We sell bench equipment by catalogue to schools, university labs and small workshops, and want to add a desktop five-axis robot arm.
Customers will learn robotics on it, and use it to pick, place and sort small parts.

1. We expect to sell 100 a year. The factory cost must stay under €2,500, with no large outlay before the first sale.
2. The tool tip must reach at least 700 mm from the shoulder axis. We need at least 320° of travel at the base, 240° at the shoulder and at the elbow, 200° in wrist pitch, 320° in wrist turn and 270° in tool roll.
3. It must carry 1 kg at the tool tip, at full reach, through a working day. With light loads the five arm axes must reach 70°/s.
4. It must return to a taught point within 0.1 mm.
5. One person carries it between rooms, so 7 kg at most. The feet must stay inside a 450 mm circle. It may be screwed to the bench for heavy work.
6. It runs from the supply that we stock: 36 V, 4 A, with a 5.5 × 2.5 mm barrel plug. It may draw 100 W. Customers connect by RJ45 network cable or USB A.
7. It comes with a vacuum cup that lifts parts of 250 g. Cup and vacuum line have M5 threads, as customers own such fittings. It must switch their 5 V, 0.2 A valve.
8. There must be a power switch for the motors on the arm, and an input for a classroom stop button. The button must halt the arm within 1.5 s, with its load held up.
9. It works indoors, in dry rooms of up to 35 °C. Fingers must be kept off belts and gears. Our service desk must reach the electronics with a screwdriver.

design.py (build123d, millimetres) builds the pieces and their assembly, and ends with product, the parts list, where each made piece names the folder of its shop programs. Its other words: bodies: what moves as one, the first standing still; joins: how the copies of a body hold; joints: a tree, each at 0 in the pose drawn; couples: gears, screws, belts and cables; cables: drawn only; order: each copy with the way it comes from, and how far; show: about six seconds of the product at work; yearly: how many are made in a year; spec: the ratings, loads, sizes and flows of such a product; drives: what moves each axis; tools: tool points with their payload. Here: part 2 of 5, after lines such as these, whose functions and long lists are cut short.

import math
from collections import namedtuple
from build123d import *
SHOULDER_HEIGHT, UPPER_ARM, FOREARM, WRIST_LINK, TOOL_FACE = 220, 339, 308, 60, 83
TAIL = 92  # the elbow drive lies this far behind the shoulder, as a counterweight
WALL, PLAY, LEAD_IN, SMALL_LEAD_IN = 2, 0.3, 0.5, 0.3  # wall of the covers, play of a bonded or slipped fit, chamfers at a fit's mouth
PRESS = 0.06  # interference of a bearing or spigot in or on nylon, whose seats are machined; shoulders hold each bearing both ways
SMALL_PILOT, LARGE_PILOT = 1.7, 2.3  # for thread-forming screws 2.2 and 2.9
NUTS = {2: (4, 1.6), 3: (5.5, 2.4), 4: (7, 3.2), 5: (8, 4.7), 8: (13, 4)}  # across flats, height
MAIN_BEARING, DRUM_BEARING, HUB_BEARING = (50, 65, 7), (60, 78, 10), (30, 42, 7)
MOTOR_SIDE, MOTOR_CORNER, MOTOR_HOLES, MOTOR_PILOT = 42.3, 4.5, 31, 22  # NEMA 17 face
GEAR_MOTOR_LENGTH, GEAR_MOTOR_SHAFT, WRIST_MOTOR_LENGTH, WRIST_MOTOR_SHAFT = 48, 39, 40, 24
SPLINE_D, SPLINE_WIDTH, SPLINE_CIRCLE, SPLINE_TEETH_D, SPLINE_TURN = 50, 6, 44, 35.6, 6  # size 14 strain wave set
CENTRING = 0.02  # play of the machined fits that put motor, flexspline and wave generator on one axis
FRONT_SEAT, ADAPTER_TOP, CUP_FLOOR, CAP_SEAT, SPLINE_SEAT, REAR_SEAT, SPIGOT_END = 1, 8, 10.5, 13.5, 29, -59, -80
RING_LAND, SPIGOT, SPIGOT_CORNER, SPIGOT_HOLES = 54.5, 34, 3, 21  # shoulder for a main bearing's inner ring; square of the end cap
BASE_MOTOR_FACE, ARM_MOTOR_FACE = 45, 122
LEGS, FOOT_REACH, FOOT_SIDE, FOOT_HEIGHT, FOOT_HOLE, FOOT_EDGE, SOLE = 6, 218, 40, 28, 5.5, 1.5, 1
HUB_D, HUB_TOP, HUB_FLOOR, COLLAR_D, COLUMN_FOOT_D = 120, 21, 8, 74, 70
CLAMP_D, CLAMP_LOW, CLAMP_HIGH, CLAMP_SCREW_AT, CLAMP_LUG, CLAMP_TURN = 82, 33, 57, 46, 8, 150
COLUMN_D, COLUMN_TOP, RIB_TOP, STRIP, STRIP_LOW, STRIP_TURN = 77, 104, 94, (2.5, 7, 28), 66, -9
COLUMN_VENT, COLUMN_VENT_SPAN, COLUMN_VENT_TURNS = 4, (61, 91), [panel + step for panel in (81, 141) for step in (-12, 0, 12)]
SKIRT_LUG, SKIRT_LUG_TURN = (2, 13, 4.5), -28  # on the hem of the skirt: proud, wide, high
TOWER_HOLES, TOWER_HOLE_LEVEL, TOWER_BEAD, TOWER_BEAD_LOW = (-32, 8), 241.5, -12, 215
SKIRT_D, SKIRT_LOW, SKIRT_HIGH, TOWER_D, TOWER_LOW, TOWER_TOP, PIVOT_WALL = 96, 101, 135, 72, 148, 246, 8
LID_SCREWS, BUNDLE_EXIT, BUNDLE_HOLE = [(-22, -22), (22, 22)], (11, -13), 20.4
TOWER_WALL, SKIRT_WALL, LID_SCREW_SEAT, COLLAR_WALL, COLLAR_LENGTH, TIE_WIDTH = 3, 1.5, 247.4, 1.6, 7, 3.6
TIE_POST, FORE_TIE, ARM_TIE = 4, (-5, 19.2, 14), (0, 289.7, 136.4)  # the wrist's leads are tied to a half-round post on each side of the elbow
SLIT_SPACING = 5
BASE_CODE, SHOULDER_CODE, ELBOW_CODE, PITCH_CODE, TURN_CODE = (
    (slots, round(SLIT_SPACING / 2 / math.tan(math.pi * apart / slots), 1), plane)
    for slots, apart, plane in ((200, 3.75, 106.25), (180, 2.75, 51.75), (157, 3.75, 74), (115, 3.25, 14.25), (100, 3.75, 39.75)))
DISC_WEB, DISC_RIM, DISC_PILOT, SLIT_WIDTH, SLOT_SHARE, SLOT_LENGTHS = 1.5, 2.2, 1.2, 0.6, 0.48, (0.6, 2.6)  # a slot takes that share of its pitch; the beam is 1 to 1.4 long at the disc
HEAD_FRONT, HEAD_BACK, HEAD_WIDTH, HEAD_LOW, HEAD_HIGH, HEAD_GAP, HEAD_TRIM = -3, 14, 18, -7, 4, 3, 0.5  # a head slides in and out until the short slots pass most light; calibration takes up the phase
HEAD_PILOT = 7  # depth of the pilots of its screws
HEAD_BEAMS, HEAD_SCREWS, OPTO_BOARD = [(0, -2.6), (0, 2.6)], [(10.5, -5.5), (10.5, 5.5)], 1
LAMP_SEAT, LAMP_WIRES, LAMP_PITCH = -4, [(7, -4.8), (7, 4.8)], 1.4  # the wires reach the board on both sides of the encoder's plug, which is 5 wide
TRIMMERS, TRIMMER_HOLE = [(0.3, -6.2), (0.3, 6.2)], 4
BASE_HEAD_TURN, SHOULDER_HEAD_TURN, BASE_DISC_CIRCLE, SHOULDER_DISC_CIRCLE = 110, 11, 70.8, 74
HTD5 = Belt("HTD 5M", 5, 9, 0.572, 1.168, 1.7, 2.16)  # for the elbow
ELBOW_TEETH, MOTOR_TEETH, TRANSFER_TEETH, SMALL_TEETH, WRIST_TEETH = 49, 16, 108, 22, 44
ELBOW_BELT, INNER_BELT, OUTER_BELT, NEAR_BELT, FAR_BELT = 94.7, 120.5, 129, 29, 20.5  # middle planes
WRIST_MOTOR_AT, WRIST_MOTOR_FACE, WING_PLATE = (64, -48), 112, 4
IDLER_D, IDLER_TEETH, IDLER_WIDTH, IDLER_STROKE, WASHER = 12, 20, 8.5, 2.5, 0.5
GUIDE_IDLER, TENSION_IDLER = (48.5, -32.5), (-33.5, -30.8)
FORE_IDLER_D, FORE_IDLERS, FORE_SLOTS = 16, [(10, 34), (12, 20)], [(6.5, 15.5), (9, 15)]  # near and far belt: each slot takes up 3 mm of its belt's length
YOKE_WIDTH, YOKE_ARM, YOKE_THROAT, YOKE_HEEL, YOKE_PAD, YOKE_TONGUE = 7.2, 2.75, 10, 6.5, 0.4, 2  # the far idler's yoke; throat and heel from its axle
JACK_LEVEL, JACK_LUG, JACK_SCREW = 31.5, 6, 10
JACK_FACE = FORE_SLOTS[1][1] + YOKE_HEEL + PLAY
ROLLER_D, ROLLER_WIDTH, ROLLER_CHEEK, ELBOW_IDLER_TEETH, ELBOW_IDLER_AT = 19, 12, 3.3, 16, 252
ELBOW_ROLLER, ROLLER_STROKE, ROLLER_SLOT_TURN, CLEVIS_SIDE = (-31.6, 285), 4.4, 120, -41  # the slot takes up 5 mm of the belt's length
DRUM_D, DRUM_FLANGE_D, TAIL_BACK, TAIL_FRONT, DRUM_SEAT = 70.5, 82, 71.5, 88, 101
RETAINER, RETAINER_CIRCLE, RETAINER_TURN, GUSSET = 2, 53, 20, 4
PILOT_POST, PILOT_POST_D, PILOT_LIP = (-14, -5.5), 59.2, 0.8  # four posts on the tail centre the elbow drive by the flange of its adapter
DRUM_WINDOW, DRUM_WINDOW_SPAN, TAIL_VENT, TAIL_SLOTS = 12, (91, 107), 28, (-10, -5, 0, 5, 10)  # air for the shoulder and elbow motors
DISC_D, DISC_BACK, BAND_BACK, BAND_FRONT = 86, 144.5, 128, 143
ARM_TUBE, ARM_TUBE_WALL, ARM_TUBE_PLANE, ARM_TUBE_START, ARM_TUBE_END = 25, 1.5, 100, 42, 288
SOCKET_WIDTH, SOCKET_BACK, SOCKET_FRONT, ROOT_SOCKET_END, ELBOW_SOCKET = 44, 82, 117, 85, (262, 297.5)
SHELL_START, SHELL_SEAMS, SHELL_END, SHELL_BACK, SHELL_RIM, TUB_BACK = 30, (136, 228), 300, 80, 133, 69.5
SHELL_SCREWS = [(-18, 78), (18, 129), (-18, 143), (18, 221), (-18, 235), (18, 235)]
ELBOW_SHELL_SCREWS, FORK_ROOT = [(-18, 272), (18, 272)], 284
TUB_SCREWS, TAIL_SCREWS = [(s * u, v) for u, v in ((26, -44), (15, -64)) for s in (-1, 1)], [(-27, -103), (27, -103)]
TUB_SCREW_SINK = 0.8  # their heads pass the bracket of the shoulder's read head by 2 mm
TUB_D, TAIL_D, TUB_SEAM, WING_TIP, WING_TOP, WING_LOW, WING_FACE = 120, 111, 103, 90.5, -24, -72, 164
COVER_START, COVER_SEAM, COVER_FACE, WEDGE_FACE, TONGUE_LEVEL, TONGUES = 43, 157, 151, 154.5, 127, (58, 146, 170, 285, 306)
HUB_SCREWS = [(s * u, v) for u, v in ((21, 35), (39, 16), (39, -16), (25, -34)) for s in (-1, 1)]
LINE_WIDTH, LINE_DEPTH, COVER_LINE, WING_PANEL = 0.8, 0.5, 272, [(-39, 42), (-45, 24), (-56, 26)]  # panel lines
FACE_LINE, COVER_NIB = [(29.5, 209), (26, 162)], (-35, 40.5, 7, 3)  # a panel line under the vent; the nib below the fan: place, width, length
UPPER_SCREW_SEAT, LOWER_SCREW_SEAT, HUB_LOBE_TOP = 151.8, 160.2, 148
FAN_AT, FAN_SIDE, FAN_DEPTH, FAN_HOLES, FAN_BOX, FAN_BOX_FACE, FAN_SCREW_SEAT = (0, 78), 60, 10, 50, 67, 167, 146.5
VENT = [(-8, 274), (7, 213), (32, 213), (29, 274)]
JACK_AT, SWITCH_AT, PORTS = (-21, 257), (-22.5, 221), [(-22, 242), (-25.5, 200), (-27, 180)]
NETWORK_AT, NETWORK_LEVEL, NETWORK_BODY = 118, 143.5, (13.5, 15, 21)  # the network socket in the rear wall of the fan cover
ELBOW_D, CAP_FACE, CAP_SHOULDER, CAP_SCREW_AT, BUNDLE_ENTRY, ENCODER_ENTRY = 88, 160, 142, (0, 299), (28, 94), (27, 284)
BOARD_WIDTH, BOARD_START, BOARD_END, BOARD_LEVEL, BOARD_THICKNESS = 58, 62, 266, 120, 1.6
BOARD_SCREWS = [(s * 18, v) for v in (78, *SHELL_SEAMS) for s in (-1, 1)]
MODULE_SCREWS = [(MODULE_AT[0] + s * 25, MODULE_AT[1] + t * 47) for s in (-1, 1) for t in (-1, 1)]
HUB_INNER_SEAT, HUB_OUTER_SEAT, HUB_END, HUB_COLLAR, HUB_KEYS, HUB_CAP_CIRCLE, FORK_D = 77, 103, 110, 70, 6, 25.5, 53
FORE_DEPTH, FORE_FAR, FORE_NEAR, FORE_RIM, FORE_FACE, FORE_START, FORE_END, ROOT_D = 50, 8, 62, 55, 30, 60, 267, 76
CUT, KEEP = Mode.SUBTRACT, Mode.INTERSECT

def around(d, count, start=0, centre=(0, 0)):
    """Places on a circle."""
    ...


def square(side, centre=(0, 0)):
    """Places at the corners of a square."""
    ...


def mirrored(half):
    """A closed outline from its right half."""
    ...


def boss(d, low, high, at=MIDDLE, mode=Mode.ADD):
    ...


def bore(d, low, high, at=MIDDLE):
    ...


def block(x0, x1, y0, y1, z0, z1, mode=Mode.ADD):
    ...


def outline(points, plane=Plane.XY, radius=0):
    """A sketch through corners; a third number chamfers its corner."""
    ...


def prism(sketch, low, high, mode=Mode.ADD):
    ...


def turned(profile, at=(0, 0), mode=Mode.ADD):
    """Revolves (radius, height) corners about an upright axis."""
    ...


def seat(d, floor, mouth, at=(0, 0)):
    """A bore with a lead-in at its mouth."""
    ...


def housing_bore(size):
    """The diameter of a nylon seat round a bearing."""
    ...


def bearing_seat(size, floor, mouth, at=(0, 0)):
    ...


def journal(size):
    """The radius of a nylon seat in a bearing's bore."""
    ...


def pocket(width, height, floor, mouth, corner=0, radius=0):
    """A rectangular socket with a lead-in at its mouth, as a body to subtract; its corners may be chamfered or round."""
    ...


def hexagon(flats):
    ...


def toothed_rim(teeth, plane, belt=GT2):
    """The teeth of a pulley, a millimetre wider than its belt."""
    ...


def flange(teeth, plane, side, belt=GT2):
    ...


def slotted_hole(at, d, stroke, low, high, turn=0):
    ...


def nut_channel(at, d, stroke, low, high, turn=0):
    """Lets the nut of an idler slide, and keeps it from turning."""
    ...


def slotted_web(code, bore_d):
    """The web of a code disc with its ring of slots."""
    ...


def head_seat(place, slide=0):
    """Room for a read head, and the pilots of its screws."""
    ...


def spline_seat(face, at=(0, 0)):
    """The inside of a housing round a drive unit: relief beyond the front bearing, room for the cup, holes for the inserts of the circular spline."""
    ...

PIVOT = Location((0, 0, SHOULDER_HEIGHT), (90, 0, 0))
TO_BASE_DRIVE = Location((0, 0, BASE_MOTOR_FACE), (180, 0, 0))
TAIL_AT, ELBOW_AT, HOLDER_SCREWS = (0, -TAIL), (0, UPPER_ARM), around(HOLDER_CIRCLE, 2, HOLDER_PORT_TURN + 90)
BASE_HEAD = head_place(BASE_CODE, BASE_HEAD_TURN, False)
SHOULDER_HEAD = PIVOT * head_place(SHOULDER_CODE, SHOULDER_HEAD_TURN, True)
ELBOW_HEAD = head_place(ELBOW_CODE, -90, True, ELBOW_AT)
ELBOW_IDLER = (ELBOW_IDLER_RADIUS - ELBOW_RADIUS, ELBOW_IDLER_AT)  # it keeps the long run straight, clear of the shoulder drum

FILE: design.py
TO_CLAMP_SCREW = Location((CLAMP_SCREW_AT, 0, (CLAMP_LOW + CLAMP_HIGH) / 2), (90, 0, 0))


def make_base_clamp():
    with BuildPart() as clamp:
        block(COLLAR_D / 2, CLAMP_SCREW_AT + 6, -CLAMP_LUG - 2, CLAMP_LUG, CLAMP_LOW + 4, CLAMP_HIGH - 4)  # lugs on the far side
        fillet(clamp.edges().filter_by(Axis.Y).group_by(Axis.X)[-1], 5)
        boss(CLAMP_D, CLAMP_LOW, CLAMP_HIGH)
        seat(COLLAR_D, CLAMP_HIGH, CLAMP_LOW)
        block(0, CLAMP_D, -1.5, 1.5, CLAMP_LOW, CLAMP_HIGH, CUT)
        with Locations(TO_CLAMP_SCREW):
            bore(4.4, -20, 20)
        with BuildSketch(Plane(TO_CLAMP_SCREW).offset(CLAMP_LUG - 2)):
            RegularPolygon((NUTS[4][0] + PLAY) / 2, 6, major_radius=False)
        extrude(amount=4, mode=CUT)
    return clamp.part


def make_column():
    """The fixed housing of the base drive, which hangs in it head down."""
    r, foot, spline, top = COLUMN_D / 2, COLUMN_FOOT_D / 2, BASE_MOTOR_FACE - SPLINE_SEAT, COLUMN_TOP - DISC_PILOT
    with BuildPart() as column:
        turned([(0, HUB_FLOOR), (foot, HUB_FLOOR, 1), (foot, CLAMP_HIGH), (r, CLAMP_HIGH), (r, top, LEAD_IN), (0, top)])
        rib = outline([(r - 2, CLAMP_HIGH + 0.5), (CLAMP_D / 2 - 0.5, CLAMP_HIGH + 0.5), (CLAMP_D / 2 - 0.5, RIB_TOP + 2.5, 2), (r - 2, RIB_TOP + 2.5)], Plane.XZ)
        for k in range(LEGS):
            extrude(rib.rotate(Axis.Z, STRIP_TURN + 360 * k / LEGS), amount=6, both=True)
        with PolarLocations(0, LEGS, STRIP_TURN):
            block(CLAMP_D / 2 - 0.5 - STRIP[0], CLAMP_D, -STRIP[1] / 2 - 0.1, STRIP[1] / 2 + 0.1, STRIP_LOW, STRIP_LOW + STRIP[2] + PLAY, CUT)
        bearing_seat(MAIN_BEARING, BASE_MOTOR_FACE - ADAPTER_TOP, top)
        bore(MAIN_BEARING[1] + 0.6, BASE_MOTOR_FACE + 3, COLUMN_TOP - 11)  # relieved between the seats
        with Locations(*[Location((0, 0, 0), (0, 0, turn)) for turn in COLUMN_VENT_TURNS]):
            block(foot - 5, r + 1, -COLUMN_VENT / 2, COLUMN_VENT / 2, *COLUMN_VENT_SPAN, CUT)  # air for the motor
        with Locations(TO_BASE_DRIVE):
            spline_seat(0)
        seat(SPLINE_D + PLAY, spline, HUB_FLOOR)  # the ring centres itself on the mesh before its screws are tightened
        with PolarLocations(0, 3):
            block(28.3, foot + 1, -5.1, 5.1, HUB_FLOOR, HUB_FLOOR + 4.3, CUT)
        bore(SMALL_PILOT, COLUMN_TOP - 8, COLUMN_TOP, around(BASE_DISC_CIRCLE, 3, 30))
    return column.part


def make_base_code_disc():
    """Code disc of the base; it is centred on the outer ring of the upper bearing, and holds it down"""
    low, top = COLUMN_TOP - DISC_PILOT, BASE_CODE[2] + DISC_WEB / 2
    with BuildPart() as disc:
        boss(COLUMN_D - 1, low, top)
        bore(60, low, top)
        bearing_seat(MAIN_BEARING, COLUMN_TOP, low)
        bore(2.4, low, top, around(BASE_DISC_CIRCLE, 3, 30))
        slotted_web(BASE_CODE, COLUMN_D - 2)
    return disc.part


def spigot_socket():
    """In the frame of a drive. Four screws draw the square of its end cap in tight, so that the flats carry the torque and the arm's moment without play."""
    add(pocket(SPIGOT - PRESS, SPIGOT - PRESS, SPIGOT_END, REAR_SEAT, radius=SPIGOT_CORNER), mode=CUT)
    bore(14, SPIGOT_END - PIVOT_WALL - 1, SPIGOT_END)
    bore(4.4, SPIGOT_END - PIVOT_WALL - 1, SPIGOT_END, square(SPIGOT_HOLES))


def make_main_pivot():
    skirt, tower, land = SKIRT_D / 2, TOWER_D / 2, RING_LAND / 2
    floor, barrel_end = BASE_MOTOR_FACE - SPIGOT_END + PIVOT_WALL, ARM_MOTOR_FACE + REAR_SEAT
    with BuildPart() as pivot:
        turned([(0, COLUMN_TOP), (land, COLUMN_TOP), (land, COLUMN_TOP + 3), (land - 2, COLUMN_TOP + 5), (land - 2, floor - 9), (tower, floor - 1), (tower, TOWER_LOW - 1.5 * SKIRT_WALL), (skirt - SKIRT_WALL, SKIRT_HIGH - 0.6),
                (skirt - SKIRT_WALL, SKIRT_LOW), (skirt, SKIRT_LOW), (skirt, SKIRT_HIGH), (tower, TOWER_LOW), (tower, TOWER_TOP), (0, TOWER_TOP)])
        with Locations(PIVOT):
            boss(50.5, 10, barrel_end - 3)
            boss(RING_LAND, barrel_end - 3, barrel_end)
        with Locations(SHOULDER_HEAD):  # the bracket reaches round the rim of the code disc
            block(-32, HEAD_BACK, -12, 12, 10.5, 16)
            block(4, HEAD_BACK + 2, -15, 15, HEAD_LOW - HEAD_PILOT, 22)
        with Locations(BASE_HEAD):
            block(4.2, HEAD_BACK, -12.5, 12.5, HEAD_LOW - 8, 8)
        with Locations(Location((0, 0, SKIRT_LOW), (0, 0, SKIRT_LUG_TURN))):
            block(skirt - 1, skirt + SKIRT_LUG[0], -SKIRT_LUG[1] / 2, SKIRT_LUG[1] / 2, 0, SKIRT_LUG[2])
        boss(3, TOWER_BEAD_LOW, TOWER_TOP, around(TOWER_D - 1, 1, TOWER_BEAD))
        with Locations(*[Location((0, 0, TOWER_HOLE_LEVEL), (0, 0, turn)) * Location((0, 0, 0), (0, 90, 0)) for turn in TOWER_HOLES]):
            bore(2, tower - WALL, tower + 1)
        bore(TOWER_D - 2 * TOWER_WALL, floor, TOWER_TOP)
        boss(8, TOWER_TOP - 12, TOWER_TOP, LID_SCREWS)
        bore(LARGE_PILOT, TOWER_TOP - 10, TOWER_TOP, LID_SCREWS)
        with Locations(TO_BASE_DRIVE):
            spigot_socket()
        with Locations(PIVOT * Location((0, 0, ARM_MOTOR_FACE))):
            spigot_socket()
            bore(40, -ARM_MOTOR_FACE, SPIGOT_END - PIVOT_WALL)
            bore(8, -ARM_MOTOR_FACE - tower, -ARM_MOTOR_FACE, square(SPIGOT_HOLES))  # for the key
        head_seat(BASE_HEAD)
        head_seat(SHOULDER_HEAD)
        with Locations(BASE_HEAD, SHOULDER_HEAD):
            bore(TRIMMER_HOLE, HEAD_HIGH, TOWER_LOW - BASE_CODE[2], TRIMMERS)  # for the tool that sets the trimmers
        with Locations(SHOULDER_HEAD):
            block(0, HEAD_BACK + HEAD_TRIM, 0, 16, HEAD_LOW, HEAD_HIGH + 6.5, CUT)  # the head slides in from below
            block(6.5, HEAD_BACK + HEAD_TRIM, -8.2, 8.2, 9, 23, CUT)
            with Locations(Location((0, 0, 36), (0, -90, 0))):
                bore(5, 12, 28)  # for the encoder's lead
        with Locations(BASE_HEAD):
            block(-16, 7, -2.5, 2.5, 17, 22, CUT)  # the encoder's lead passes through the skirt into the tower
            block(-16, -8, -2.5, 2.5, 17, 30, CUT)
    return pivot.part


def slit_collar(at, root, tip):
    """A cable tie draws it shut on a grommet, which grips the leads and the end of their sleeve"""
    way = math.copysign(1, tip - root)
    boss(BUNDLE_HOLE + 2 * COLLAR_WALL, root - way * WALL, tip, [at])
    bore(BUNDLE_HOLE, root - way * 8, tip, [at])
    with Locations(at), PolarLocations(0, 4, 45):
        block(0, BUNDLE_HOLE / 2 + COLLAR_WALL + 0.1, -0.8, 0.8, root + way, tip, CUT)


def make_pivot_lid():
    with BuildPart() as lid:
        turned([(0, TOWER_TOP), (TOWER_D / 2, TOWER_TOP), (TOWER_D / 2, TOWER_TOP + 3, 1), (0, TOWER_TOP + 3)])
        slit_collar(BUNDLE_EXIT, TOWER_TOP, TOWER_TOP - COLLAR_LENGTH)
        bore(3.2, TOWER_TOP, TOWER_TOP + 3, LID_SCREWS)
        bore(6, LID_SCREW_SEAT, TOWER_TOP + 3, LID_SCREWS)
    return lid.part


def make_read_head():
    """Straddles a code disc: two lamps below, two slits and the sensors above."""
    with BuildPart() as head:
        block(HEAD_FRONT, HEAD_BACK, -HEAD_WIDTH / 2, HEAD_WIDTH / 2, HEAD_LOW, HEAD_HIGH)
        block(HEAD_FRONT, 4.5, -HEAD_WIDTH, HEAD_WIDTH, -HEAD_GAP / 2, HEAD_GAP / 2, CUT)
        bore(2, HEAD_LOW, 0, HEAD_BEAMS)
        block(-1.6, 4.6, -4.9, 4.9, HEAD_LOW, LAMP_SEAT, CUT)
        x, y = LAMP_WIRES[1]
        block(4.5, x + 0.8, -y - 1.4, y + 1.4, HEAD_LOW, LAMP_SEAT + 1, CUT)
        for side in (-1, 1):
            block(x - 1.4, x + 0.8, side * (y - 2), side * (y + 1.4), HEAD_LOW, HEAD_HIGH, CUT)  # for the wires of the lamps
        block(-2, 2, -5, 5, HEAD_HIGH - 1.4, HEAD_HIGH, CUT)
        for y in (-SLIT_SPACING / 2, SLIT_SPACING / 2):
            block(-1.2, 1.2, y - SLIT_WIDTH / 2, y + SLIT_WIDTH / 2, 0, HEAD_HIGH, CUT)
        for at in HEAD_SCREWS:
            slotted_hole(at, 2.4, HEAD_TRIM, HEAD_LOW, HEAD_HIGH)
    return head.part


def make_opto_board():
    with BuildPart() as board:
        block(HEAD_FRONT, HEAD_BACK, -HEAD_WIDTH / 2, HEAD_WIDTH / 2, 0, OPTO_BOARD)
        bore(2.4, 0, OPTO_BOARD, HEAD_SCREWS)
    return board.part


# ================================================================ upper arm
def along(start):
    """A frame whose z runs along a link, at the middle of its tube."""
    return Location((0, 0, start), (-90, 0, 0))


def flip(place):
    return (-place[0], place[1])


def board_posts(places):
    boss(7, SOCKET_FRONT, BOARD_LEVEL, places)
    bore(LARGE_PILOT, BOARD_LEVEL - 10, BOARD_LEVEL, places)


def pilot_posts(d, gap=0):
    """Their outline: they stand on the tail's journal, one beside each flat of the motor."""
    with BuildSketch() as posts:
        with PolarLocations(0, 4), Locations((d / 2, sum(PILOT_POST) / 2)):
            Rectangle(d - MOTOR_SIDE, PILOT_POST[1] - PILOT_POST[0] + 2 * gap)
        Circle(d / 2 + gap, mode=KEEP)
    return posts.sketch


def make_arm_body():
    """Runs on the shoulder drive; carries the elbow drive in its tail, the wrist motors on its wings and the arm tube.
    The elbow drive's adapter sits in a pilot that is cut with the drum's journal, so the drum's two bearings share one axis; its motor hangs free in the pocket, and epoxy fills the gap"""
    drum, back, spline = DRUM_D / 2, ARM_MOTOR_FACE + REAR_SEAT, ARM_MOTOR_FACE + SPLINE_SEAT
    plate, sleeve, (wide, low) = WRIST_MOTOR_FACE + WING_PLATE, journal(DRUM_BEARING), WRIST_MOTOR_AT
    half, socket, pilot = MOTOR_SIDE / 2, ARM_TUBE / 2 + 3, (RING_LAND + CENTRING) / 2
    motors, idlers = [WRIST_MOTOR_AT, flip(WRIST_MOTOR_AT)], [(INNER_BELT, GUIDE_IDLER, TENSION_IDLER), (OUTER_BELT, flip(GUIDE_IDLER), flip(TENSION_IDLER))]
    with BuildPart() as body:
        with BuildSketch() as wings:
            add(outline(mirrored([(30, -10), (46, -27), (wide + half - 2.8, -27), (wide + half - 2.8, low - half), (0, low - half)])))
            with Locations(TAIL_AT):
                Circle(DISC_D / 2 + 1.5, mode=CUT)
        prism(wings.sketch, WRIST_MOTOR_FACE, plate)
        for side in (-1, 1):
            block(side * 22, side * 42, -38, -26, WRIST_MOTOR_FACE - 10, WRIST_MOTOR_FACE)
        turned([(0, back + DISC_PILOT), (DRUM_FLANGE_D / 2, back + DISC_PILOT, LEAD_IN), (DRUM_FLANGE_D / 2, back + 10), (drum, back + 13), (drum, HUB_LOBE_TOP, 1), (drum - 3, HUB_LOBE_TOP), (drum - 3, spline - 12),
                (26.5, spline - 12), (26.5, spline + 1), (0, spline + 1)])
        prism(outline(mirrored([(drum - 1, 0), (32.5, -TAIL)])), TAIL_BACK, TAIL_FRONT)
        block(-21, 21, -58, -38, TAIL_BACK, TAIL_FRONT, CUT)
        for side in (-1, 1):
            block(side * 27, side * 36, -76, -54, TAIL_BACK + 4, TAIL_FRONT - 4, CUT)
        turned([(0, TAIL_BACK), (32.5, TAIL_BACK), (32.5, DRUM_SEAT - 1), (sleeve + 2, DRUM_SEAT), (sleeve, DRUM_SEAT),
                (sleeve, DRUM_SEAT + DRUM_BEARING[2], LEAD_IN), (0, DRUM_SEAT + DRUM_BEARING[2])], TAIL_AT)
        with Locations(TAIL_AT), PolarLocations(0, 4):
            block(0, sleeve - 3, -4.5, 4.5, ARM_MOTOR_FACE - GEAR_MOTOR_LENGTH, DRUM_SEAT + DRUM_BEARING[2], CUT)
        prism(pilot_posts(PILOT_POST_D).moved(Location(TAIL_AT)), DRUM_SEAT, ARM_MOTOR_FACE + PILOT_LIP)
        turned([(0, ARM_MOTOR_FACE), (pilot, ARM_MOTOR_FACE), (pilot, ARM_MOTOR_FACE + PILOT_LIP - 0.2), (pilot + 0.2, ARM_MOTOR_FACE + PILOT_LIP), (0, ARM_MOTOR_FACE + PILOT_LIP)], TAIL_AT, CUT)
        bore(SMALL_PILOT, DRUM_SEAT + 1, DRUM_SEAT + DRUM_BEARING[2], around(RETAINER_CIRCLE, 4, RETAINER_TURN, TAIL_AT))
        block(-socket, socket, 0, ROOT_SOCKET_END, ARM_TUBE_PLANE - socket, ARM_TUBE_PLANE + socket)
        for z in (ARM_TUBE_PLANE - socket, ARM_TUBE_PLANE + socket - GUSSET):  # gussets lead the arm's moment into the drum
            prism(outline(mirrored([(drum - 2, 10), (socket, 72)])), z, z + GUSSET)
        block(-SOCKET_WIDTH / 2, SOCKET_WIDTH / 2, BOARD_SCREWS[0][1] - 4, BOARD_SCREWS[0][1] + 4, SOCKET_BACK, SOCKET_FRONT)
        for plane, guide, tension in idlers:
            boss(5.6 if plane == INNER_BELT else 7, plate, plane - IDLER_WIDTH / 2, [guide])
        (u, v), seat_level = flip(TENSION_IDLER), OUTER_BELT - IDLER_WIDTH / 2 - WASHER
        block(u - 8, u + 6.3, v - 4.5, v + 4.5, plate, seat_level)
        for x, y in HUB_SCREWS:
            with Locations(Location((0, 0, 0), (0, 0, math.degrees(math.atan2(y, x))))):
                block(drum - 2, math.hypot(x, y) + 2.6, -2.6, 2.6, HUB_LOBE_TOP - 9, HUB_LOBE_TOP)
        bore(SMALL_PILOT, HUB_LOBE_TOP - 9, HUB_LOBE_TOP, HUB_SCREWS)
        bearing_seat(MAIN_BEARING, ARM_MOTOR_FACE + ADAPTER_TOP, back + DISC_PILOT)
        bore(MAIN_BEARING[1] + 0.6, back + 11, ARM_MOTOR_FACE - 3)
        with PolarLocations(0, 4, 45):
            block(drum - 5, drum + 0.5, -DRUM_WINDOW / 2, DRUM_WINDOW / 2, *DRUM_WINDOW_SPAN, CUT)  # the fan's air passes over the shoulder motor
        spline_seat(ARM_MOTOR_FACE)
        seat(SPLINE_D + PLAY, spline, spline + 1)
        bore(LARGE_PILOT, back, back + 9, around(SHOULDER_DISC_CIRCLE, 4, 45))
        with Locations((*TAIL_AT, 0)):
            add(pocket(MOTOR_SIDE + PLAY, MOTOR_SIDE + PLAY, ARM_MOTOR_FACE - GEAR_MOTOR_LENGTH - PLAY, ARM_MOTOR_FACE, MOTOR_CORNER), mode=CUT)
            block(-40, 0, -4, 4, 75, 84, CUT)  # for the motor's leads
            bore(TAIL_VENT, TAIL_BACK, TAIL_FRONT)
        with Locations(along(ARM_TUBE_PLANE)):
            add(pocket(ARM_TUBE + PLAY, ARM_TUBE + PLAY, ARM_TUBE_START, ROOT_SOCKET_END), mode=CUT)
        for motor in motors:
            seat(MOTOR_PILOT + PLAY, plate, WRIST_MOTOR_FACE, motor)
            bore(3.3, WRIST_MOTOR_FACE, OUTER_BELT, square(MOTOR_HOLES, motor))
        slotted_hole(TENSION_IDLER, 7.4, IDLER_STROKE, INNER_BELT - IDLER_WIDTH / 2 - WASHER, INNER_BELT)
        for _, _, tension in idlers:
            slotted_hole(tension, 3.4, IDLER_STROKE, WRIST_MOTOR_FACE, OUTER_BELT)
            nut_channel(tension, 3, IDLER_STROKE, WRIST_MOTOR_FACE - 10, WRIST_MOTOR_FACE + 1)
        board_posts(BOARD_SCREWS[:2])
        bore(LARGE_PILOT, SOCKET_BACK, SOCKET_BACK + 9, SHELL_SCREWS[:1])
        bore(LARGE_PILOT, TAIL_BACK, TAIL_BACK + 10, TUB_SCREWS + TAIL_SCREWS)
    return body.part


def make_shoulder_code_disc():
    """Code disc of the shoulder; its hub is centred on the outer ring of the rear bearing, and holds it in the arm body."""
    low, high, rib = SHOULDER_CODE[2] - DISC_WEB / 2, ARM_MOTOR_FACE + REAR_SEAT, SHOULDER_CODE[1] + HEAD_FRONT - 1.5
    rim = high + DISC_PILOT
    with BuildPart() as disc:
        turned([(30, low), (rib, low), (rib, low + 2.5), (DRUM_FLANGE_D / 2, low + 4), (DRUM_FLANGE_D / 2, rim), (30, rim)])
        bearing_seat(MAIN_BEARING, high, rim)
        bore(3.2, low, rim, around(SHOULDER_DISC_CIRCLE, 4, 45))
        bore(6, low, high - 5, around(SHOULDER_DISC_CIRCLE, 4, 45))
        slotted_web(SHOULDER_CODE, DRUM_FLANGE_D - 1)
    return disc.part


def drum_keys(play, mode):
    with PolarLocations(0, 6, 30):
        block(DRUM_BEARING[1] / 2 - 1, DRUM_BEARING[1] / 2 + 1.8 + play, -3 - play, 3 + play, BAND_BACK + 2 - play, BAND_FRONT, mode)

def make_drive_pulley():
    """The toothed drum that turns round the elbow motor."""
    r, teeth, inside = DISC_D / 2, ELBOW_BELT + (HTD5.width + 1) / 2, DRUM_BEARING[1] / 2
    with BuildPart() as pulley:
        turned([(0, teeth), (r - 2, teeth), (r - 1, teeth + 1), (r - 1, BAND_BACK), (r, BAND_BACK + 1), (r, BAND_FRONT, 0.8), (0, BAND_FRONT)])
        flange(ELBOW_TEETH, ELBOW_BELT, -1, HTD5)
        toothed_rim(ELBOW_TEETH, ELBOW_BELT, HTD5)
        seat(2 * inside, DRUM_SEAT + DRUM_BEARING[2], BAND_FRONT)
        bore(housing_bore(DRUM_BEARING), DRUM_SEAT, DRUM_SEAT + DRUM_BEARING[2])
        bore(73, DRUM_SEAT - 0.5, DRUM_SEAT)
        bore(66, TAIL_FRONT, DRUM_SEAT)
        drum_keys(PLAY / 2, CUT)
    return pulley.part


def make_drum_retainer():
    """Holds the inner ring of the drum bearing, and so the drum, on the tail"""
    low = DRUM_SEAT + DRUM_BEARING[2]
    with BuildPart() as retainer:
        boss(DRUM_BEARING[0] + 5, low, low + RETAINER)
        prism(pilot_posts(PILOT_POST_D, PLAY), low, low + RETAINER, CUT)
        prism(outline([(x, y, MOTOR_CORNER) for x, y in around((MOTOR_SIDE + 1) * math.sqrt(2), 4, 45)]), low, low + RETAINER, CUT)
        with PolarLocations(0, 4):
            block(0, DRUM_BEARING[0] / 2 - 4, -3.5, 3.5, low, low + RETAINER, CUT)
        bore(2.4, low, low + RETAINER, around(RETAINER_CIRCLE, 4, RETAINER_TURN))
    return retainer.part


def make_drive_disc():
    """Carries the circular spline of the elbow drive and turns the drum."""
    r, inside, face = DISC_D / 2, DRUM_BEARING[1] / 2 - PLAY / 2, ARM_MOTOR_FACE + SPLINE_SEAT + SPLINE_WIDTH
    end, race = DRUM_SEAT + DRUM_BEARING[2], housing_bore(MAIN_BEARING) / 2
    with BuildPart() as disc:
        turned([(0, ARM_MOTOR_FACE + ADAPTER_TOP), (race, ARM_MOTOR_FACE + ADAPTER_TOP), (race, ARM_MOTOR_FACE - 2), (36, ARM_MOTOR_FACE - 6), (36, end), (inside, end, LEAD_IN), (inside, BAND_FRONT),
                (r - 2, BAND_FRONT), (r - 2, DISC_BACK), (r, DISC_BACK, 0.8), (r, face + 1, 1.5), (r - 3.5, face + 1), (r - 4.5, face), (0, face)])
        drum_keys(0, Mode.ADD)
        spline_seat(ARM_MOTOR_FACE)
        seat(SPLINE_D + PLAY, face - SPLINE_WIDTH, face)
    return disc.part


def make_board_bracket():
    """Bonded on the arm tube: the board on its outboard side, two shells on the other"""
    with BuildPart() as bracket:
        block(-SOCKET_WIDTH / 2, SOCKET_WIDTH / 2, -11, 11, SOCKET_BACK, SOCKET_FRONT)
        with Locations(along(ARM_TUBE_PLANE)):
            add(pocket(ARM_TUBE + PLAY, ARM_TUBE + PLAY, -11, 11), mode=CUT)
        board_posts([(x, 0) for x, _ in BOARD_SCREWS[:2]])
        bore(LARGE_PILOT, SOCKET_BACK, SOCKET_BACK + 9, [(x, y - SHELL_SEAMS[1]) for x, y in SHELL_SCREWS[3:]])
    return bracket.part


def make_motor_board():
    with BuildPart() as board:
        block(-BOARD_WIDTH / 2, BOARD_WIDTH / 2, BOARD_START, BOARD_END, 0, BOARD_THICKNESS)
        bore(3.2, 0, BOARD_THICKNESS, BOARD_SCREWS + MODULE_SCREWS)
    return board.part


def tie_post(place, low, high):
    """Half round, with the leads on its flat side"""
    with BuildSketch(Plane(place).offset(low)) as section:
        Circle(TIE_POST)
        Rectangle(TIE_POST, 2 * TIE_POST, align=(Align.MAX, Align.CENTER), mode=KEEP)
    extrude(section.sketch, amount=high - low)


TO_ARM_TIE, TO_FORE_TIE = Plane(ARM_TIE, (0, 0, 1), (0, 1, 0)).location, Location(FORE_TIE, (0, 0, -90))


def make_elbow_housing():
    """A fork on the end of the arm tube, with a hub bearing in each cheek, and a clevis for the belt's idler and tension roller"""
    start, end = ELBOW_SOCKET
    width, half, tube, tip = HUB_BEARING[2], SOCKET_WIDTH / 2, (ARM_TUBE + PLAY) / 2, ELBOW_IDLER_AT - 8
    under, over = ELBOW_BELT - ROLLER_WIDTH / 2, ELBOW_BELT + ROLLER_WIDTH / 2
    with BuildPart() as housing:
        block(-half, half, start, end, SOCKET_BACK, SOCKET_FRONT)
        prism(outline([(-tube, tip), (-34, tip, 3), (CLEVIS_SIDE, start + 12), (CLEVIS_SIDE, end, 3), (-tube, end)]), under - ROLLER_CHEEK, over + ROLLER_CHEEK + 4)
        block(CLEVIS_SIDE - 1, -tube - 2.8, start, end, under, over, CUT)
        block(CLEVIS_SIDE - 1, -tube, tip, start, under, over, CUT)
        bore(5.3, SOCKET_BACK, SOCKET_FRONT, [ELBOW_IDLER])
        prism(hexagon(NUTS[5][0] + PLAY).moved(Location(ELBOW_IDLER)), over + ROLLER_CHEEK, SOCKET_FRONT, CUT)
        slotted_hole(ELBOW_ROLLER, 5.3, ROLLER_STROKE, SOCKET_BACK, SOCKET_FRONT, ROLLER_SLOT_TURN)  # slanted, so that its wall takes most of the belt's push
        nut_channel(ELBOW_ROLLER, 5, ROLLER_STROKE, over + ROLLER_CHEEK, SOCKET_FRONT, ROLLER_SLOT_TURN)
        for low, high in ((HUB_INNER_SEAT, HUB_INNER_SEAT + width + 2), (HUB_OUTER_SEAT - 2, HUB_END)):
            boss(FORK_D, low, high, [ELBOW_AT])
            block(-half, half, end - 5, UPPER_ARM, low, high)
        block(-half, half, FORK_ROOT, end, HUB_INNER_SEAT, SOCKET_BACK)
        extrude(outline([(end, HUB_END), (end + 20, HUB_END), (end + 6, SOCKET_FRONT - 2), (end, SOCKET_FRONT - 2)], Plane.YZ), amount=half, both=True)
        bearing_seat(HUB_BEARING, HUB_INNER_SEAT + width, HUB_INNER_SEAT, ELBOW_AT)
        bearing_seat(HUB_BEARING, HUB_OUTER_SEAT, HUB_END, ELBOW_AT)
        bore(39, HUB_INNER_SEAT, HUB_END, [ELBOW_AT])
        with Locations(along(ARM_TUBE_PLANE)):
            add(pocket(ARM_TUBE + PLAY, ARM_TUBE + PLAY, ARM_TUBE_END, start), mode=CUT)
        head_seat(ELBOW_HEAD, 9)
        bore(SMALL_PILOT, SOCKET_BACK, SOCKET_BACK + 5.5, ELBOW_SHELL_SCREWS)
        block(-TIE_POST - 2, TIE_POST + 2, ARM_TIE[1] + 3, end, SOCKET_FRONT, ARM_TIE[2])
        tie_post(TO_ARM_TIE, -3, 3)
    return housing.part


# ---------------------------------------------------------------- covers of the upper arm
def shell_half(v):
    return 57.5 - 0.045 * v


def cover_half(v):
    return 54.3 - 0.076 * v


def across(v):
    """The plane of a link's section, v along it."""
    return Plane((0, v, 0), (1, 0, 0), (0, -1, 0))


def side_place(v, side=-1):
    """On the tapering wall of the arm shell, with z outward."""
    lean = math.degrees(math.atan(shell_half(0) - shell_half(1)))
    return Location((side * shell_half(v), v, TONGUE_LEVEL), (0, 0, side * lean)) * Location((0, 0, 0), (0, side * 90, 0))


def tongues(stations):
    """Reach down inside the shell; the rear ones take its screws"""
    high = SHELL_RIM + 1 - TONGUE_LEVEL
    with Locations(*[side_place(v) for v in stations]):
        block(-4, high, -4, 4, -WALL - 5, -WALL)
        bore(SMALL_PILOT, -WALL - 5, 0)
    with Locations(*[side_place(v, 1) for v in stations]):
        block(-high, 0, -4, 4, -WALL - 3, -WALL - PLAY)


def shell_section(v, wall):
    half, edge = shell_half(v) - wall, 110 - 0.085 * v + wall / 3
    return outline(mirrored([(half - 0.73 * (edge - SHELL_BACK - wall), SHELL_BACK + wall), (half, edge), (half, SHELL_RIM + wall)]), across(v))


def shell_holes(start, end):
    bore(3.2, SHELL_BACK, SHELL_BACK + WALL, [p for p in SHELL_SCREWS if start < p[1] < end])
    with Locations(*[side_place(v) for v in TONGUES if start < v < end]):
        bore(2.4, -WALL - 0.5, 1)


def make_lower_shell():
    """With the box that the cable bundle enters."""
    start, end, box = SHELL_START, SHELL_SEAMS[0] - PLAY, (SHELL_START + 4, 108)
    with BuildPart() as shell:
        loft([shell_section(start, 0), shell_section(end, 0)])
        extrude(outline([(box[0], 83), (100, 83, 7), (100, 112), (box[0], 112)], Plane.YZ.offset(30)), amount=25.5)
        loft([shell_section(start - 1, WALL), shell_section(end + 1, WALL)], mode=CUT)
        block(30, 51, box[0] + WALL, 92, 85, 110, CUT)
        block(54.7, 56, 62, 71, 98, 99.2, CUT)
        slit_collar(BUNDLE_ENTRY, SHELL_BACK, SHELL_BACK - COLLAR_LENGTH)
        bore(DRUM_FLANGE_D + 1, SHELL_BACK - 1, SOCKET_BACK + 7)
        shell_holes(start, end)
    return shell.part


def make_middle_shell():
    start, end = SHELL_SEAMS[0] + PLAY, SHELL_SEAMS[1] - PLAY
    with BuildPart() as shell:
        loft([shell_section(start, 0), shell_section(end, 0)])
        for v in (start + 2.5, end - 2.5):
            for side in (-1, 1):
                with Locations((side * (shell_half(v) - 0.5), v, 112 - 0.085 * v)):
                    Box(4, 4.6, 4)  # lugs at the seams
        loft([shell_section(start - 1, WALL), shell_section(end + 1, WALL)], mode=CUT)
        shell_holes(start, end)
    return shell.part


def elbow_outline(r, half, start):
    """Round about the elbow, and running out to a straight edge toward the shoulder."""
    rise = UPPER_ARM - start
    turn = math.atan2(-rise, half) + math.acos(r / math.hypot(half, rise))
    x, y = r * math.cos(turn), UPPER_ARM + r * math.sin(turn)
    with BuildSketch() as sketch:
        with BuildLine():
            Polyline((-x, y), (-half, start), (half, start), (x, y))
            ThreePointArc((x, y), (0, UPPER_ARM + r), (-x, y))
        make_face()
    return sketch.sketch


def keep_half(side):
    """A shell that closes round a joint is parted on its inboard side, so that it comes off sideways"""
    block(-side * 200, side * PLAY / 2, -200, 400, 0, 200, CUT)


def make_elbow_shell(side):
    """Closes round the elbow, with a skirt over the code disc."""
    start, r = SHELL_SEAMS[1] + PLAY, ELBOW_D / 2
    with BuildPart() as shell:
        loft([shell_section(start, 0), shell_section(SHELL_END, 0)])
        prism(elbow_outline(r, r, SHELL_END), SHELL_BACK, SHELL_RIM)
        boss(ELBOW_D - 1, FORE_NEAR + 2, SHELL_BACK, [ELBOW_AT])
        loft([shell_section(start - 1, WALL), shell_section(SHELL_END + 2, WALL)], mode=CUT)
        prism(elbow_outline(r - WALL, r - WALL, SHELL_END + 2), SHELL_BACK + WALL, SHELL_RIM, CUT)
        bore(ELBOW_D - 1 - 2 * WALL, FORE_NEAR, SHELL_BACK, [ELBOW_AT])
        bore(FORK_D + 1, FORE_NEAR, SHELL_RIM, [ELBOW_AT])
        block(-SOCKET_WIDTH / 2 - 0.5, SOCKET_WIDTH / 2 + 0.5, FORK_ROOT - 2.5, UPPER_ARM, HUB_INNER_SEAT - 0.5, SHELL_RIM, CUT)
        block(-HEAD_WIDTH / 2 - 1, HEAD_WIDTH / 2 + 1, SHELL_END - 10, UPPER_ARM, FORE_NEAR, SHELL_BACK, CUT)
        slotted_hole((ENCODER_ENTRY[0] - 4, ENCODER_ENTRY[1]), 4, 4, SHELL_BACK - 1, SHELL_BACK + WALL + 1)  # for the lead of the elbow encoder
        bore(ROLLER_D + 0.4, ELBOW_BELT - ROLLER_WIDTH / 2, ELBOW_BELT + ROLLER_WIDTH / 2, around(2 * ROLLER_STROKE, 1, ROLLER_SLOT_TURN, ELBOW_ROLLER))  # room for the roller at its slack end
        shell_holes(start, UPPER_ARM)
        bore(2.4, SHELL_BACK, SHELL_BACK + WALL, ELBOW_SHELL_SCREWS)
        keep_half(side)
    return shell.part


def make_front_elbow_shell():
    return make_elbow_shell(1)


def make_rear_elbow_shell():
    return make_elbow_shell(-1)


def make_elbow_cap():
    r, top, (x, y) = ELBOW_D / 2, 29.5, CAP_SCREW_AT
    lift = lambda sketch, z: sketch.moved(Location((0, 0, z)))
    with BuildPart() as cap:
        loft([lift(elbow_outline(r, 35, SHELL_END), SHELL_RIM), lift(elbow_outline(r, 35, SHELL_END), CAP_SHOULDER),
              lift(elbow_outline(top + 2.5, 28.5, SHELL_END + 3), CAP_FACE - 1.5), lift(elbow_outline(top, 26.5, SHELL_END + 5), CAP_FACE)], ruled=True)
        prism(elbow_outline(r, r, SHELL_END), SHELL_RIM, SHELL_RIM + WALL)
        for side in (-1, 1):
            block(side * (r + PLAY), side * (r + 3), SHELL_END, SHELL_END + 11, 113 if side > 0 else TONGUE_LEVEL + 3.5, SHELL_RIM + WALL)  # tabs over the shell
            block(side * (r - 6), side * (r + 3), SHELL_END, SHELL_END + 11, SHELL_RIM, SHELL_RIM + 3.5)
        loft([lift(elbow_outline(r - WALL, 33, SHELL_END + WALL), SHELL_RIM), lift(elbow_outline(r - WALL, 33, SHELL_END + WALL), CAP_SHOULDER - 1),
              lift(elbow_outline(top, 26, SHELL_END + 5.5), CAP_FACE - WALL)], ruled=True, mode=CUT)
        block(-26, 26, SHELL_END - 1, SHELL_END + 8, SHELL_RIM, COVER_FACE + PLAY, CUT)  # way of the wrist's cables
        boss(9, WEDGE_FACE - 2, CAP_FACE + 1, [CAP_SCREW_AT])
        block(x - 5, x + 5, y - 5, SHELL_END + PLAY, SHELL_RIM, WEDGE_FACE - 2, CUT)
        bore(3.2, SHELL_RIM, CAP_FACE + 1, [CAP_SCREW_AT])
        tongues(TONGUES[-1:])
    return cap.part


def cover_section(v):
    half, edge = cover_half(v), shell_half(v)
    return outline(mirrored([(edge, SHELL_RIM), (edge, SHELL_RIM + WALL), (half, SHELL_RIM + WALL), (half, COVER_FACE)]), across(v))


def cover_room(v):
    return outline(mirrored([(cover_half(v) - WALL, SHELL_RIM - 1), (cover_half(v) - WALL, COVER_FACE - WALL)]), across(v))


def crease(v):
    """The slanting edge of the raised panel."""
    return 52.6 - 0.262 * v


def raised_panel(start, end):
    sections = [outline([(-cover_half(v), COVER_FACE), (crease(v) + 0.5, COVER_FACE), (crease(v), WEDGE_FACE), (-cover_half(v), WEDGE_FACE, 1.5)], across(v)) for v in (start, end)]
    loft(sections)


COVER_LEAN = math.degrees(math.atan(cover_half(0) - cover_half(1)))
NETWORK_PLACE = Location((-cover_half(NETWORK_AT), NETWORK_AT, NETWORK_LEVEL), (0, 0, -COVER_LEAN)) * Location((0, 0, 0), (0, -90, 0))


def make_fan_cover():
    start, end = COVER_START + PLAY, COVER_SEAM
    with BuildPart() as cover:
        loft([cover_section(start), cover_section(end)])
        raised_panel(FAN_AT[1], end)
        block(-cover_half(start) + 4, -20, start, FAN_AT[1], COVER_FACE, COVER_FACE + 1)
        half = cover_half(end - 2) + 1.2  # bead along the seam
        extrude(outline([(-half, SHELL_RIM + 1), (half, SHELL_RIM + 1), (half, COVER_FACE + 1.2), (crease(end) + 2, COVER_FACE + 1.2), (crease(end) + 1, WEDGE_FACE + 1.2), (-half, WEDGE_FACE + 1.2, 1.5)], across(end)), amount=4)
        with BuildSketch(Plane.XY.offset(COVER_FACE)):
            with Locations(FAN_AT):
                RectangleRounded(FAN_BOX, FAN_BOX, 6)
        extrude(amount=FAN_BOX_FACE - WALL - COVER_FACE)
        loft([cover_room(start - 1), cover_room(end + 1)], mode=CUT)
        with BuildSketch(Plane.XY.offset(COVER_FACE)):
            with Locations(FAN_AT):
                RectangleRounded(FAN_BOX - 2 * WALL, FAN_BOX - 2 * WALL, 4)
        extrude(amount=FAN_BOX_FACE, mode=CUT)
        boss(7, FAN_SCREW_SEAT, COVER_FACE, square(FAN_HOLES, FAN_AT))
        bore(FAN_SIDE - 3, SHELL_RIM, COVER_FACE, [FAN_AT])
        bore(2.4, FAN_SCREW_SEAT, COVER_FACE, square(FAN_HOLES, FAN_AT))
        with Locations(NETWORK_PLACE):
            high, wide = ((size + PLAY) / 2 for size in NETWORK_BODY[:2])
            block(-high, high, -wide, wide, -NETWORK_BODY[2] - 1, 1, CUT)
        tongues(TONGUES[:2])
    return cover.part


def lattice(window, centre):
    """The diamond openings of a grille."""
    with BuildSketch() as openings:
        with Locations(centre, (centre[0] + 4.75, centre[1] + 5.5)), GridLocations(9.5, 11, 9, 9):
            Polygon((3.75, 0), (0, 4.35), (-3.75, 0), (0, -4.35), align=None)
        add(window, mode=KEEP)
    return Sketch([face for face in openings.faces() if face.area > 3])


def make_fan_grille():
    """Four screws from inside the cover draw it down on the fan."""
    low = FAN_BOX_FACE - WALL
    with BuildPart() as grille:
        prism(outline(around(FAN_BOX * math.sqrt(2), 4, 45), radius=6), low, FAN_BOX_FACE)
        prism(outline(around((FAN_BOX - 2 * WALL - PLAY) * math.sqrt(2), 4, 45), radius=4), low - 1.2, low)
        prism(lattice(outline(around((FAN_BOX - 6.4) * math.sqrt(2), 4, 45), radius=3), (0, 0)), low - 2, FAN_BOX_FACE, CUT)
        boss(6.5, COVER_FACE + FAN_DEPTH, low + 0.5, square(FAN_HOLES))
        bore(SMALL_PILOT, COVER_FACE + FAN_DEPTH, low + 1.1, square(FAN_HOLES))
    return grille.part


def vent_outline(inset):
    with BuildSketch() as vent:
        add(outline(VENT))
        if inset:
            offset(amount=-inset, kind=Kind.INTERSECTION)
    return vent.sketch


def make_vent_grille():
    with BuildPart() as grille:
        prism(vent_outline(0), COVER_FACE, COVER_FACE + 3)
        prism(vent_outline(1.2), COVER_FACE - WALL, COVER_FACE)
        prism(lattice(vent_outline(2.4), (14, 243)), COVER_FACE - WALL, COVER_FACE + 3, CUT)
    return grille.part


def port_place(at):
    """On the raised panel, in line with its edge."""
    return Location((*at, WEDGE_FACE), (0, 0, -COVER_LEAN))


def make_socket_cover():
    start, end, step = COVER_SEAM + PLAY, SHELL_END - PLAY, 278
    with BuildPart() as cover:
        loft([cover_section(start), cover_section(end)])
        raised_panel(start, end)
        prism(outline([(crease(step) - 1, step), (cover_half(step), step), (cover_half(end), end), (crease(end) - 1, end)]), COVER_FACE, WEDGE_FACE - 2)
        loft([cover_room(start - 1), cover_room(end + 1)], mode=CUT)
        for side in (-1, 1):
            wall = side * cover_half(COVER_LINE)
            block(wall - LINE_DEPTH, wall + LINE_DEPTH, COVER_LINE - LINE_WIDTH / 2, COVER_LINE + LINE_WIDTH / 2, SHELL_RIM + WALL, WEDGE_FACE, CUT)
        with BuildSketch(Plane.XY.offset(COVER_FACE)):
            SlotCenterPoint((Vector(FACE_LINE[0]) + Vector(FACE_LINE[1])) / 2, FACE_LINE[1], LINE_WIDTH)
        extrude(amount=-LINE_DEPTH, mode=CUT)
        boss(7, COVER_FACE - 7, COVER_FACE, [CAP_SCREW_AT])
        bore(LARGE_PILOT, COVER_FACE - 7, WEDGE_FACE, [CAP_SCREW_AT])
        prism(vent_outline(1.1), SHELL_RIM + 5, COVER_FACE, CUT)
        bore(8 + PLAY, COVER_FACE - 3, WEDGE_FACE, [JACK_AT])
        with Locations(*[port_place(at) for at in PORTS]):
            Box(7.5 + PLAY, 15 + PLAY, 14, mode=CUT)
        with Locations(port_place(SWITCH_AT)):
            Box(8.5, 13.7, 14, mode=CUT)
        with Locations(*[port_place(at) for at in (*PORTS, SWITCH_AT)]):
            block(-5.5, 5.5, -9.2, 9.2, -7, -WALL, CUT)  # thins the panel for the catches
        tongues(TONGUES[2:4])
    return cover.part


def tub_outline(wall):
    """The inboard shell of the shoulder: a drum, the root of the arm and a box for each wrist motor."""
    with BuildSketch() as sketch:
        Circle(TUB_D / 2 - wall)
        with Locations((0, (WING_TOP + WING_LOW) / 2)):
            RectangleRounded(2 * (WING_TIP - 1 - wall), WING_TOP - WING_LOW - 2 * wall, 3.5 - wall)
        with Locations((0, SHELL_START)):
            Rectangle(2 * (shell_half(SHELL_START) - wall), 50)
        with Locations((0, SHELL_START + 50 - PLAY - wall)):
            Rectangle(200, 100, mode=CUT)
    return sketch.sketch


def make_front_shoulder_shell():
    with BuildPart() as shell:
        prism(tub_outline(0), TUB_BACK, SHELL_RIM)
        for side in (-1, 1):
            boss(6, TUB_BACK, SHELL_RIM, [(side * (shell_half(SHELL_START) - 0.2), SHELL_START - 3.5)])  # beads where the drum meets the arm
            for low, high in ((78, 88.5), (90, 112), (113.5, 122), (123.5, SHELL_RIM)):  # panels on the motor boxes
                block(side * (WING_TIP - 2), side * WING_TIP, WING_LOW + 3.5, WING_TOP - 3.5, low, high)
        with BuildSketch(Plane.XY.offset(TUB_SEAM)):
            Circle(TUB_D / 2 + 1)
            Circle(TUB_D / 2 - 0.7, mode=CUT)
            Rectangle(TUB_D + 4, 38, mode=KEEP)
        extrude(amount=1.2, mode=CUT)
        prism(tub_outline(WALL), TAIL_BACK, SHELL_RIM, CUT)
        loft([shell_section(SHELL_START - 6, WALL), shell_section(SHELL_START + 1, WALL)], mode=CUT)
        block(-49.5, 49.5, WING_LOW - 1, WING_LOW + 5, TAIL_BACK, SHELL_RIM, CUT)
        bore(DRUM_FLANGE_D + 1, TUB_BACK, SOCKET_BACK + 7)
        bore(3.2, TUB_BACK, TAIL_BACK, TUB_SCREWS)
        bore(6, TUB_BACK, TUB_BACK + TUB_SCREW_SINK, TUB_SCREWS)
        keep_half(1)
    return shell.part


def make_rear_shoulder_shell():
    with BuildPart() as shell:
        add(make_front_shoulder_shell())
        mirror(about=Plane.YZ, mode=Mode.REPLACE)
    return shell.part


def make_tail_shell():
    r, top = TAIL_D / 2, BAND_BACK + WALL
    with BuildPart() as shell:
        turned([(0, TUB_BACK), (r, TUB_BACK, 1), (r, TUB_SEAM - 1), (r - 0.7, TUB_SEAM - 1), (r - 0.7, TUB_SEAM + 0.2), (r, TUB_SEAM + 0.2), (r, top), (DISC_D / 2 + 1.5, top),
                (DISC_D / 2 + 1.5, BAND_BACK), (r - WALL, BAND_BACK), (r - WALL, TAIL_BACK), (0, TAIL_BACK)], TAIL_AT)
        with Locations((*TAIL_AT, 0)), Locations(*[Location((0, 0, 0), (0, 0, -90 + turn)) for turn in (-43, -14, 14, 43)]):
            boss(4.4, TUB_BACK, top, [(r + 0.5, 0)])
        block(-TAIL_D, TAIL_D, WING_LOW - PLAY, 0, TUB_BACK, top, CUT)
        block(-DISC_D / 2 - 0.5, DISC_D / 2 + 0.5, -TAIL, 0, BAND_BACK, top, CUT)  # its lip slides off the drum
        for x in TAIL_SLOTS:
            slotted_hole((x, -TAIL), 3, 8, TUB_BACK, TAIL_BACK, 90)  # air for the elbow motor
        bore(3.2, TUB_BACK, TAIL_BACK, TAIL_SCREWS)
    return shell.part


def wing_body(wall):
    """The shoulder cover as a solid: it rises from the arm's face to the wings, and clears the elbow drive."""
    side = [(WING_LOW - 1, SHELL_RIM + wall), (COVER_START + 2, SHELL_RIM + wall), (COVER_START + 2, COVER_FACE + 1 - wall), (WING_TOP - 4, WING_FACE - wall), (WING_LOW - 1, WING_FACE - wall)]
    with BuildSketch() as plan:
        add(outline(mirrored([(cover_half(COVER_START) - wall, COVER_START + wall), (52.5 - wall, 28 - wall / 3), (WING_TIP - wall, WING_TOP - wall / 3), (WING_TIP - wall, WING_LOW + wall)])))
        fillet(plan.vertices().filter_by_position(Axis.Y, WING_LOW - 1, WING_TOP + 1), 4 - wall)
        with Locations(TAIL_AT):
            Circle(DISC_D / 2 + 1.5 + wall, mode=CUT)
    with BuildPart() as body:
        prism(plan.sketch, SHELL_RIM, WING_FACE)
        extrude(outline(side, Plane.YZ), amount=WING_TIP + 1, both=True, mode=KEEP)
    return body.part


def make_shoulder_cover():
    with BuildPart() as cover:
        add(wing_body(0))
        prism(outline(mirrored([(shell_half(COVER_START), COVER_START), (shell_half(20), 20)])), SHELL_RIM, SHELL_RIM + WALL)
        add(wing_body(WALL), mode=CUT)
        with BuildSketch() as opening:
            add(tub_outline(WALL + 1))
            add(outline(mirrored([(cover_half(COVER_START) - WALL, COVER_START + 1), (cover_half(COVER_START) - WALL, 0)])))
            add(wing_body(WALL).faces().sort_by(Axis.Z)[0].moved(Location((0, 0, -SHELL_RIM - WALL))), mode=KEEP)
        prism(opening.sketch, SHELL_RIM, SHELL_RIM + WALL, CUT)
        with BuildPart() as posts:
            boss(7.4, HUB_LOBE_TOP, WING_FACE, HUB_SCREWS)
            add(wing_body(WALL / 2), mode=KEEP)
        bore(SPLINE_D + 3, SHELL_RIM, WING_FACE)
        bore(57, SHELL_RIM, ARM_MOTOR_FACE + SPLINE_SEAT + 1.3)
        bore(2.4, SHELL_RIM, WING_FACE, HUB_SCREWS)
        bore(4.5, UPPER_SCREW_SEAT, WING_FACE, HUB_SCREWS[:4])
        bore(4.5, LOWER_SCREW_SEAT, WING_FACE, HUB_SCREWS[4:])
        with BuildPart(mode=CUT):  # panel lines run from the screws to the elbow drive, and round a small panel beside the fan
            for x, y in HUB_SCREWS[2:4] + HUB_SCREWS[6:]:
                block(x - LINE_WIDTH / 2, x + LINE_WIDTH / 2, WING_LOW, y, COVER_FACE, WING_FACE)
            with BuildSketch(Plane.XY.offset(COVER_FACE)):
                for a, b in zip(WING_PANEL, WING_PANEL[1:]):
                    SlotCenterPoint((Vector(a) + Vector(b)) / 2, b, LINE_WIDTH)
            extrude(amount=WING_FACE - COVER_FACE)
            add(wing_body(LINE_DEPTH), mode=CUT)
        x, y, wide, long = COVER_NIB
        extrude(outline([(y - long / 2, COVER_FACE + 1), (y + long / 2, COVER_FACE + 1), (y + long / 2, WEDGE_FACE, 0.5), (y - long / 2, WEDGE_FACE, 1)], Plane.YZ.offset(x)), amount=wide / 2, both=True)
    return cover.part


# ================================================================ elbow and forearm
def root_outline(wall):
    """The forearm's round end at the elbow, which runs out into its straight part."""
    r, half = ROOT_D / 2 - wall, FORE_DEPTH / 2 - wall
    x, y = r * math.cos(math.radians(24)), r * math.sin(math.radians(24))
    end = FORE_START - PLAY + wall
    with BuildSketch() as sketch:
        with BuildLine():
            ThreePointArc((-x, y), (0, -r), (x, y))
            for side in (-1, 1):
                TangentArc((side * x, y), (side * half, end), tangent=(-side * y, x))
            Line((-half, end), (half, end))
        make_face()
    return sketch.sketch


TO_JACK = Location((JACK_FACE + JACK_LUG, FORE_IDLERS[1][1], JACK_LEVEL), (0, 90, 0))
YOKE_FOOT = FAR_BELT - IDLER_WIDTH / 2 - YOKE_ARM
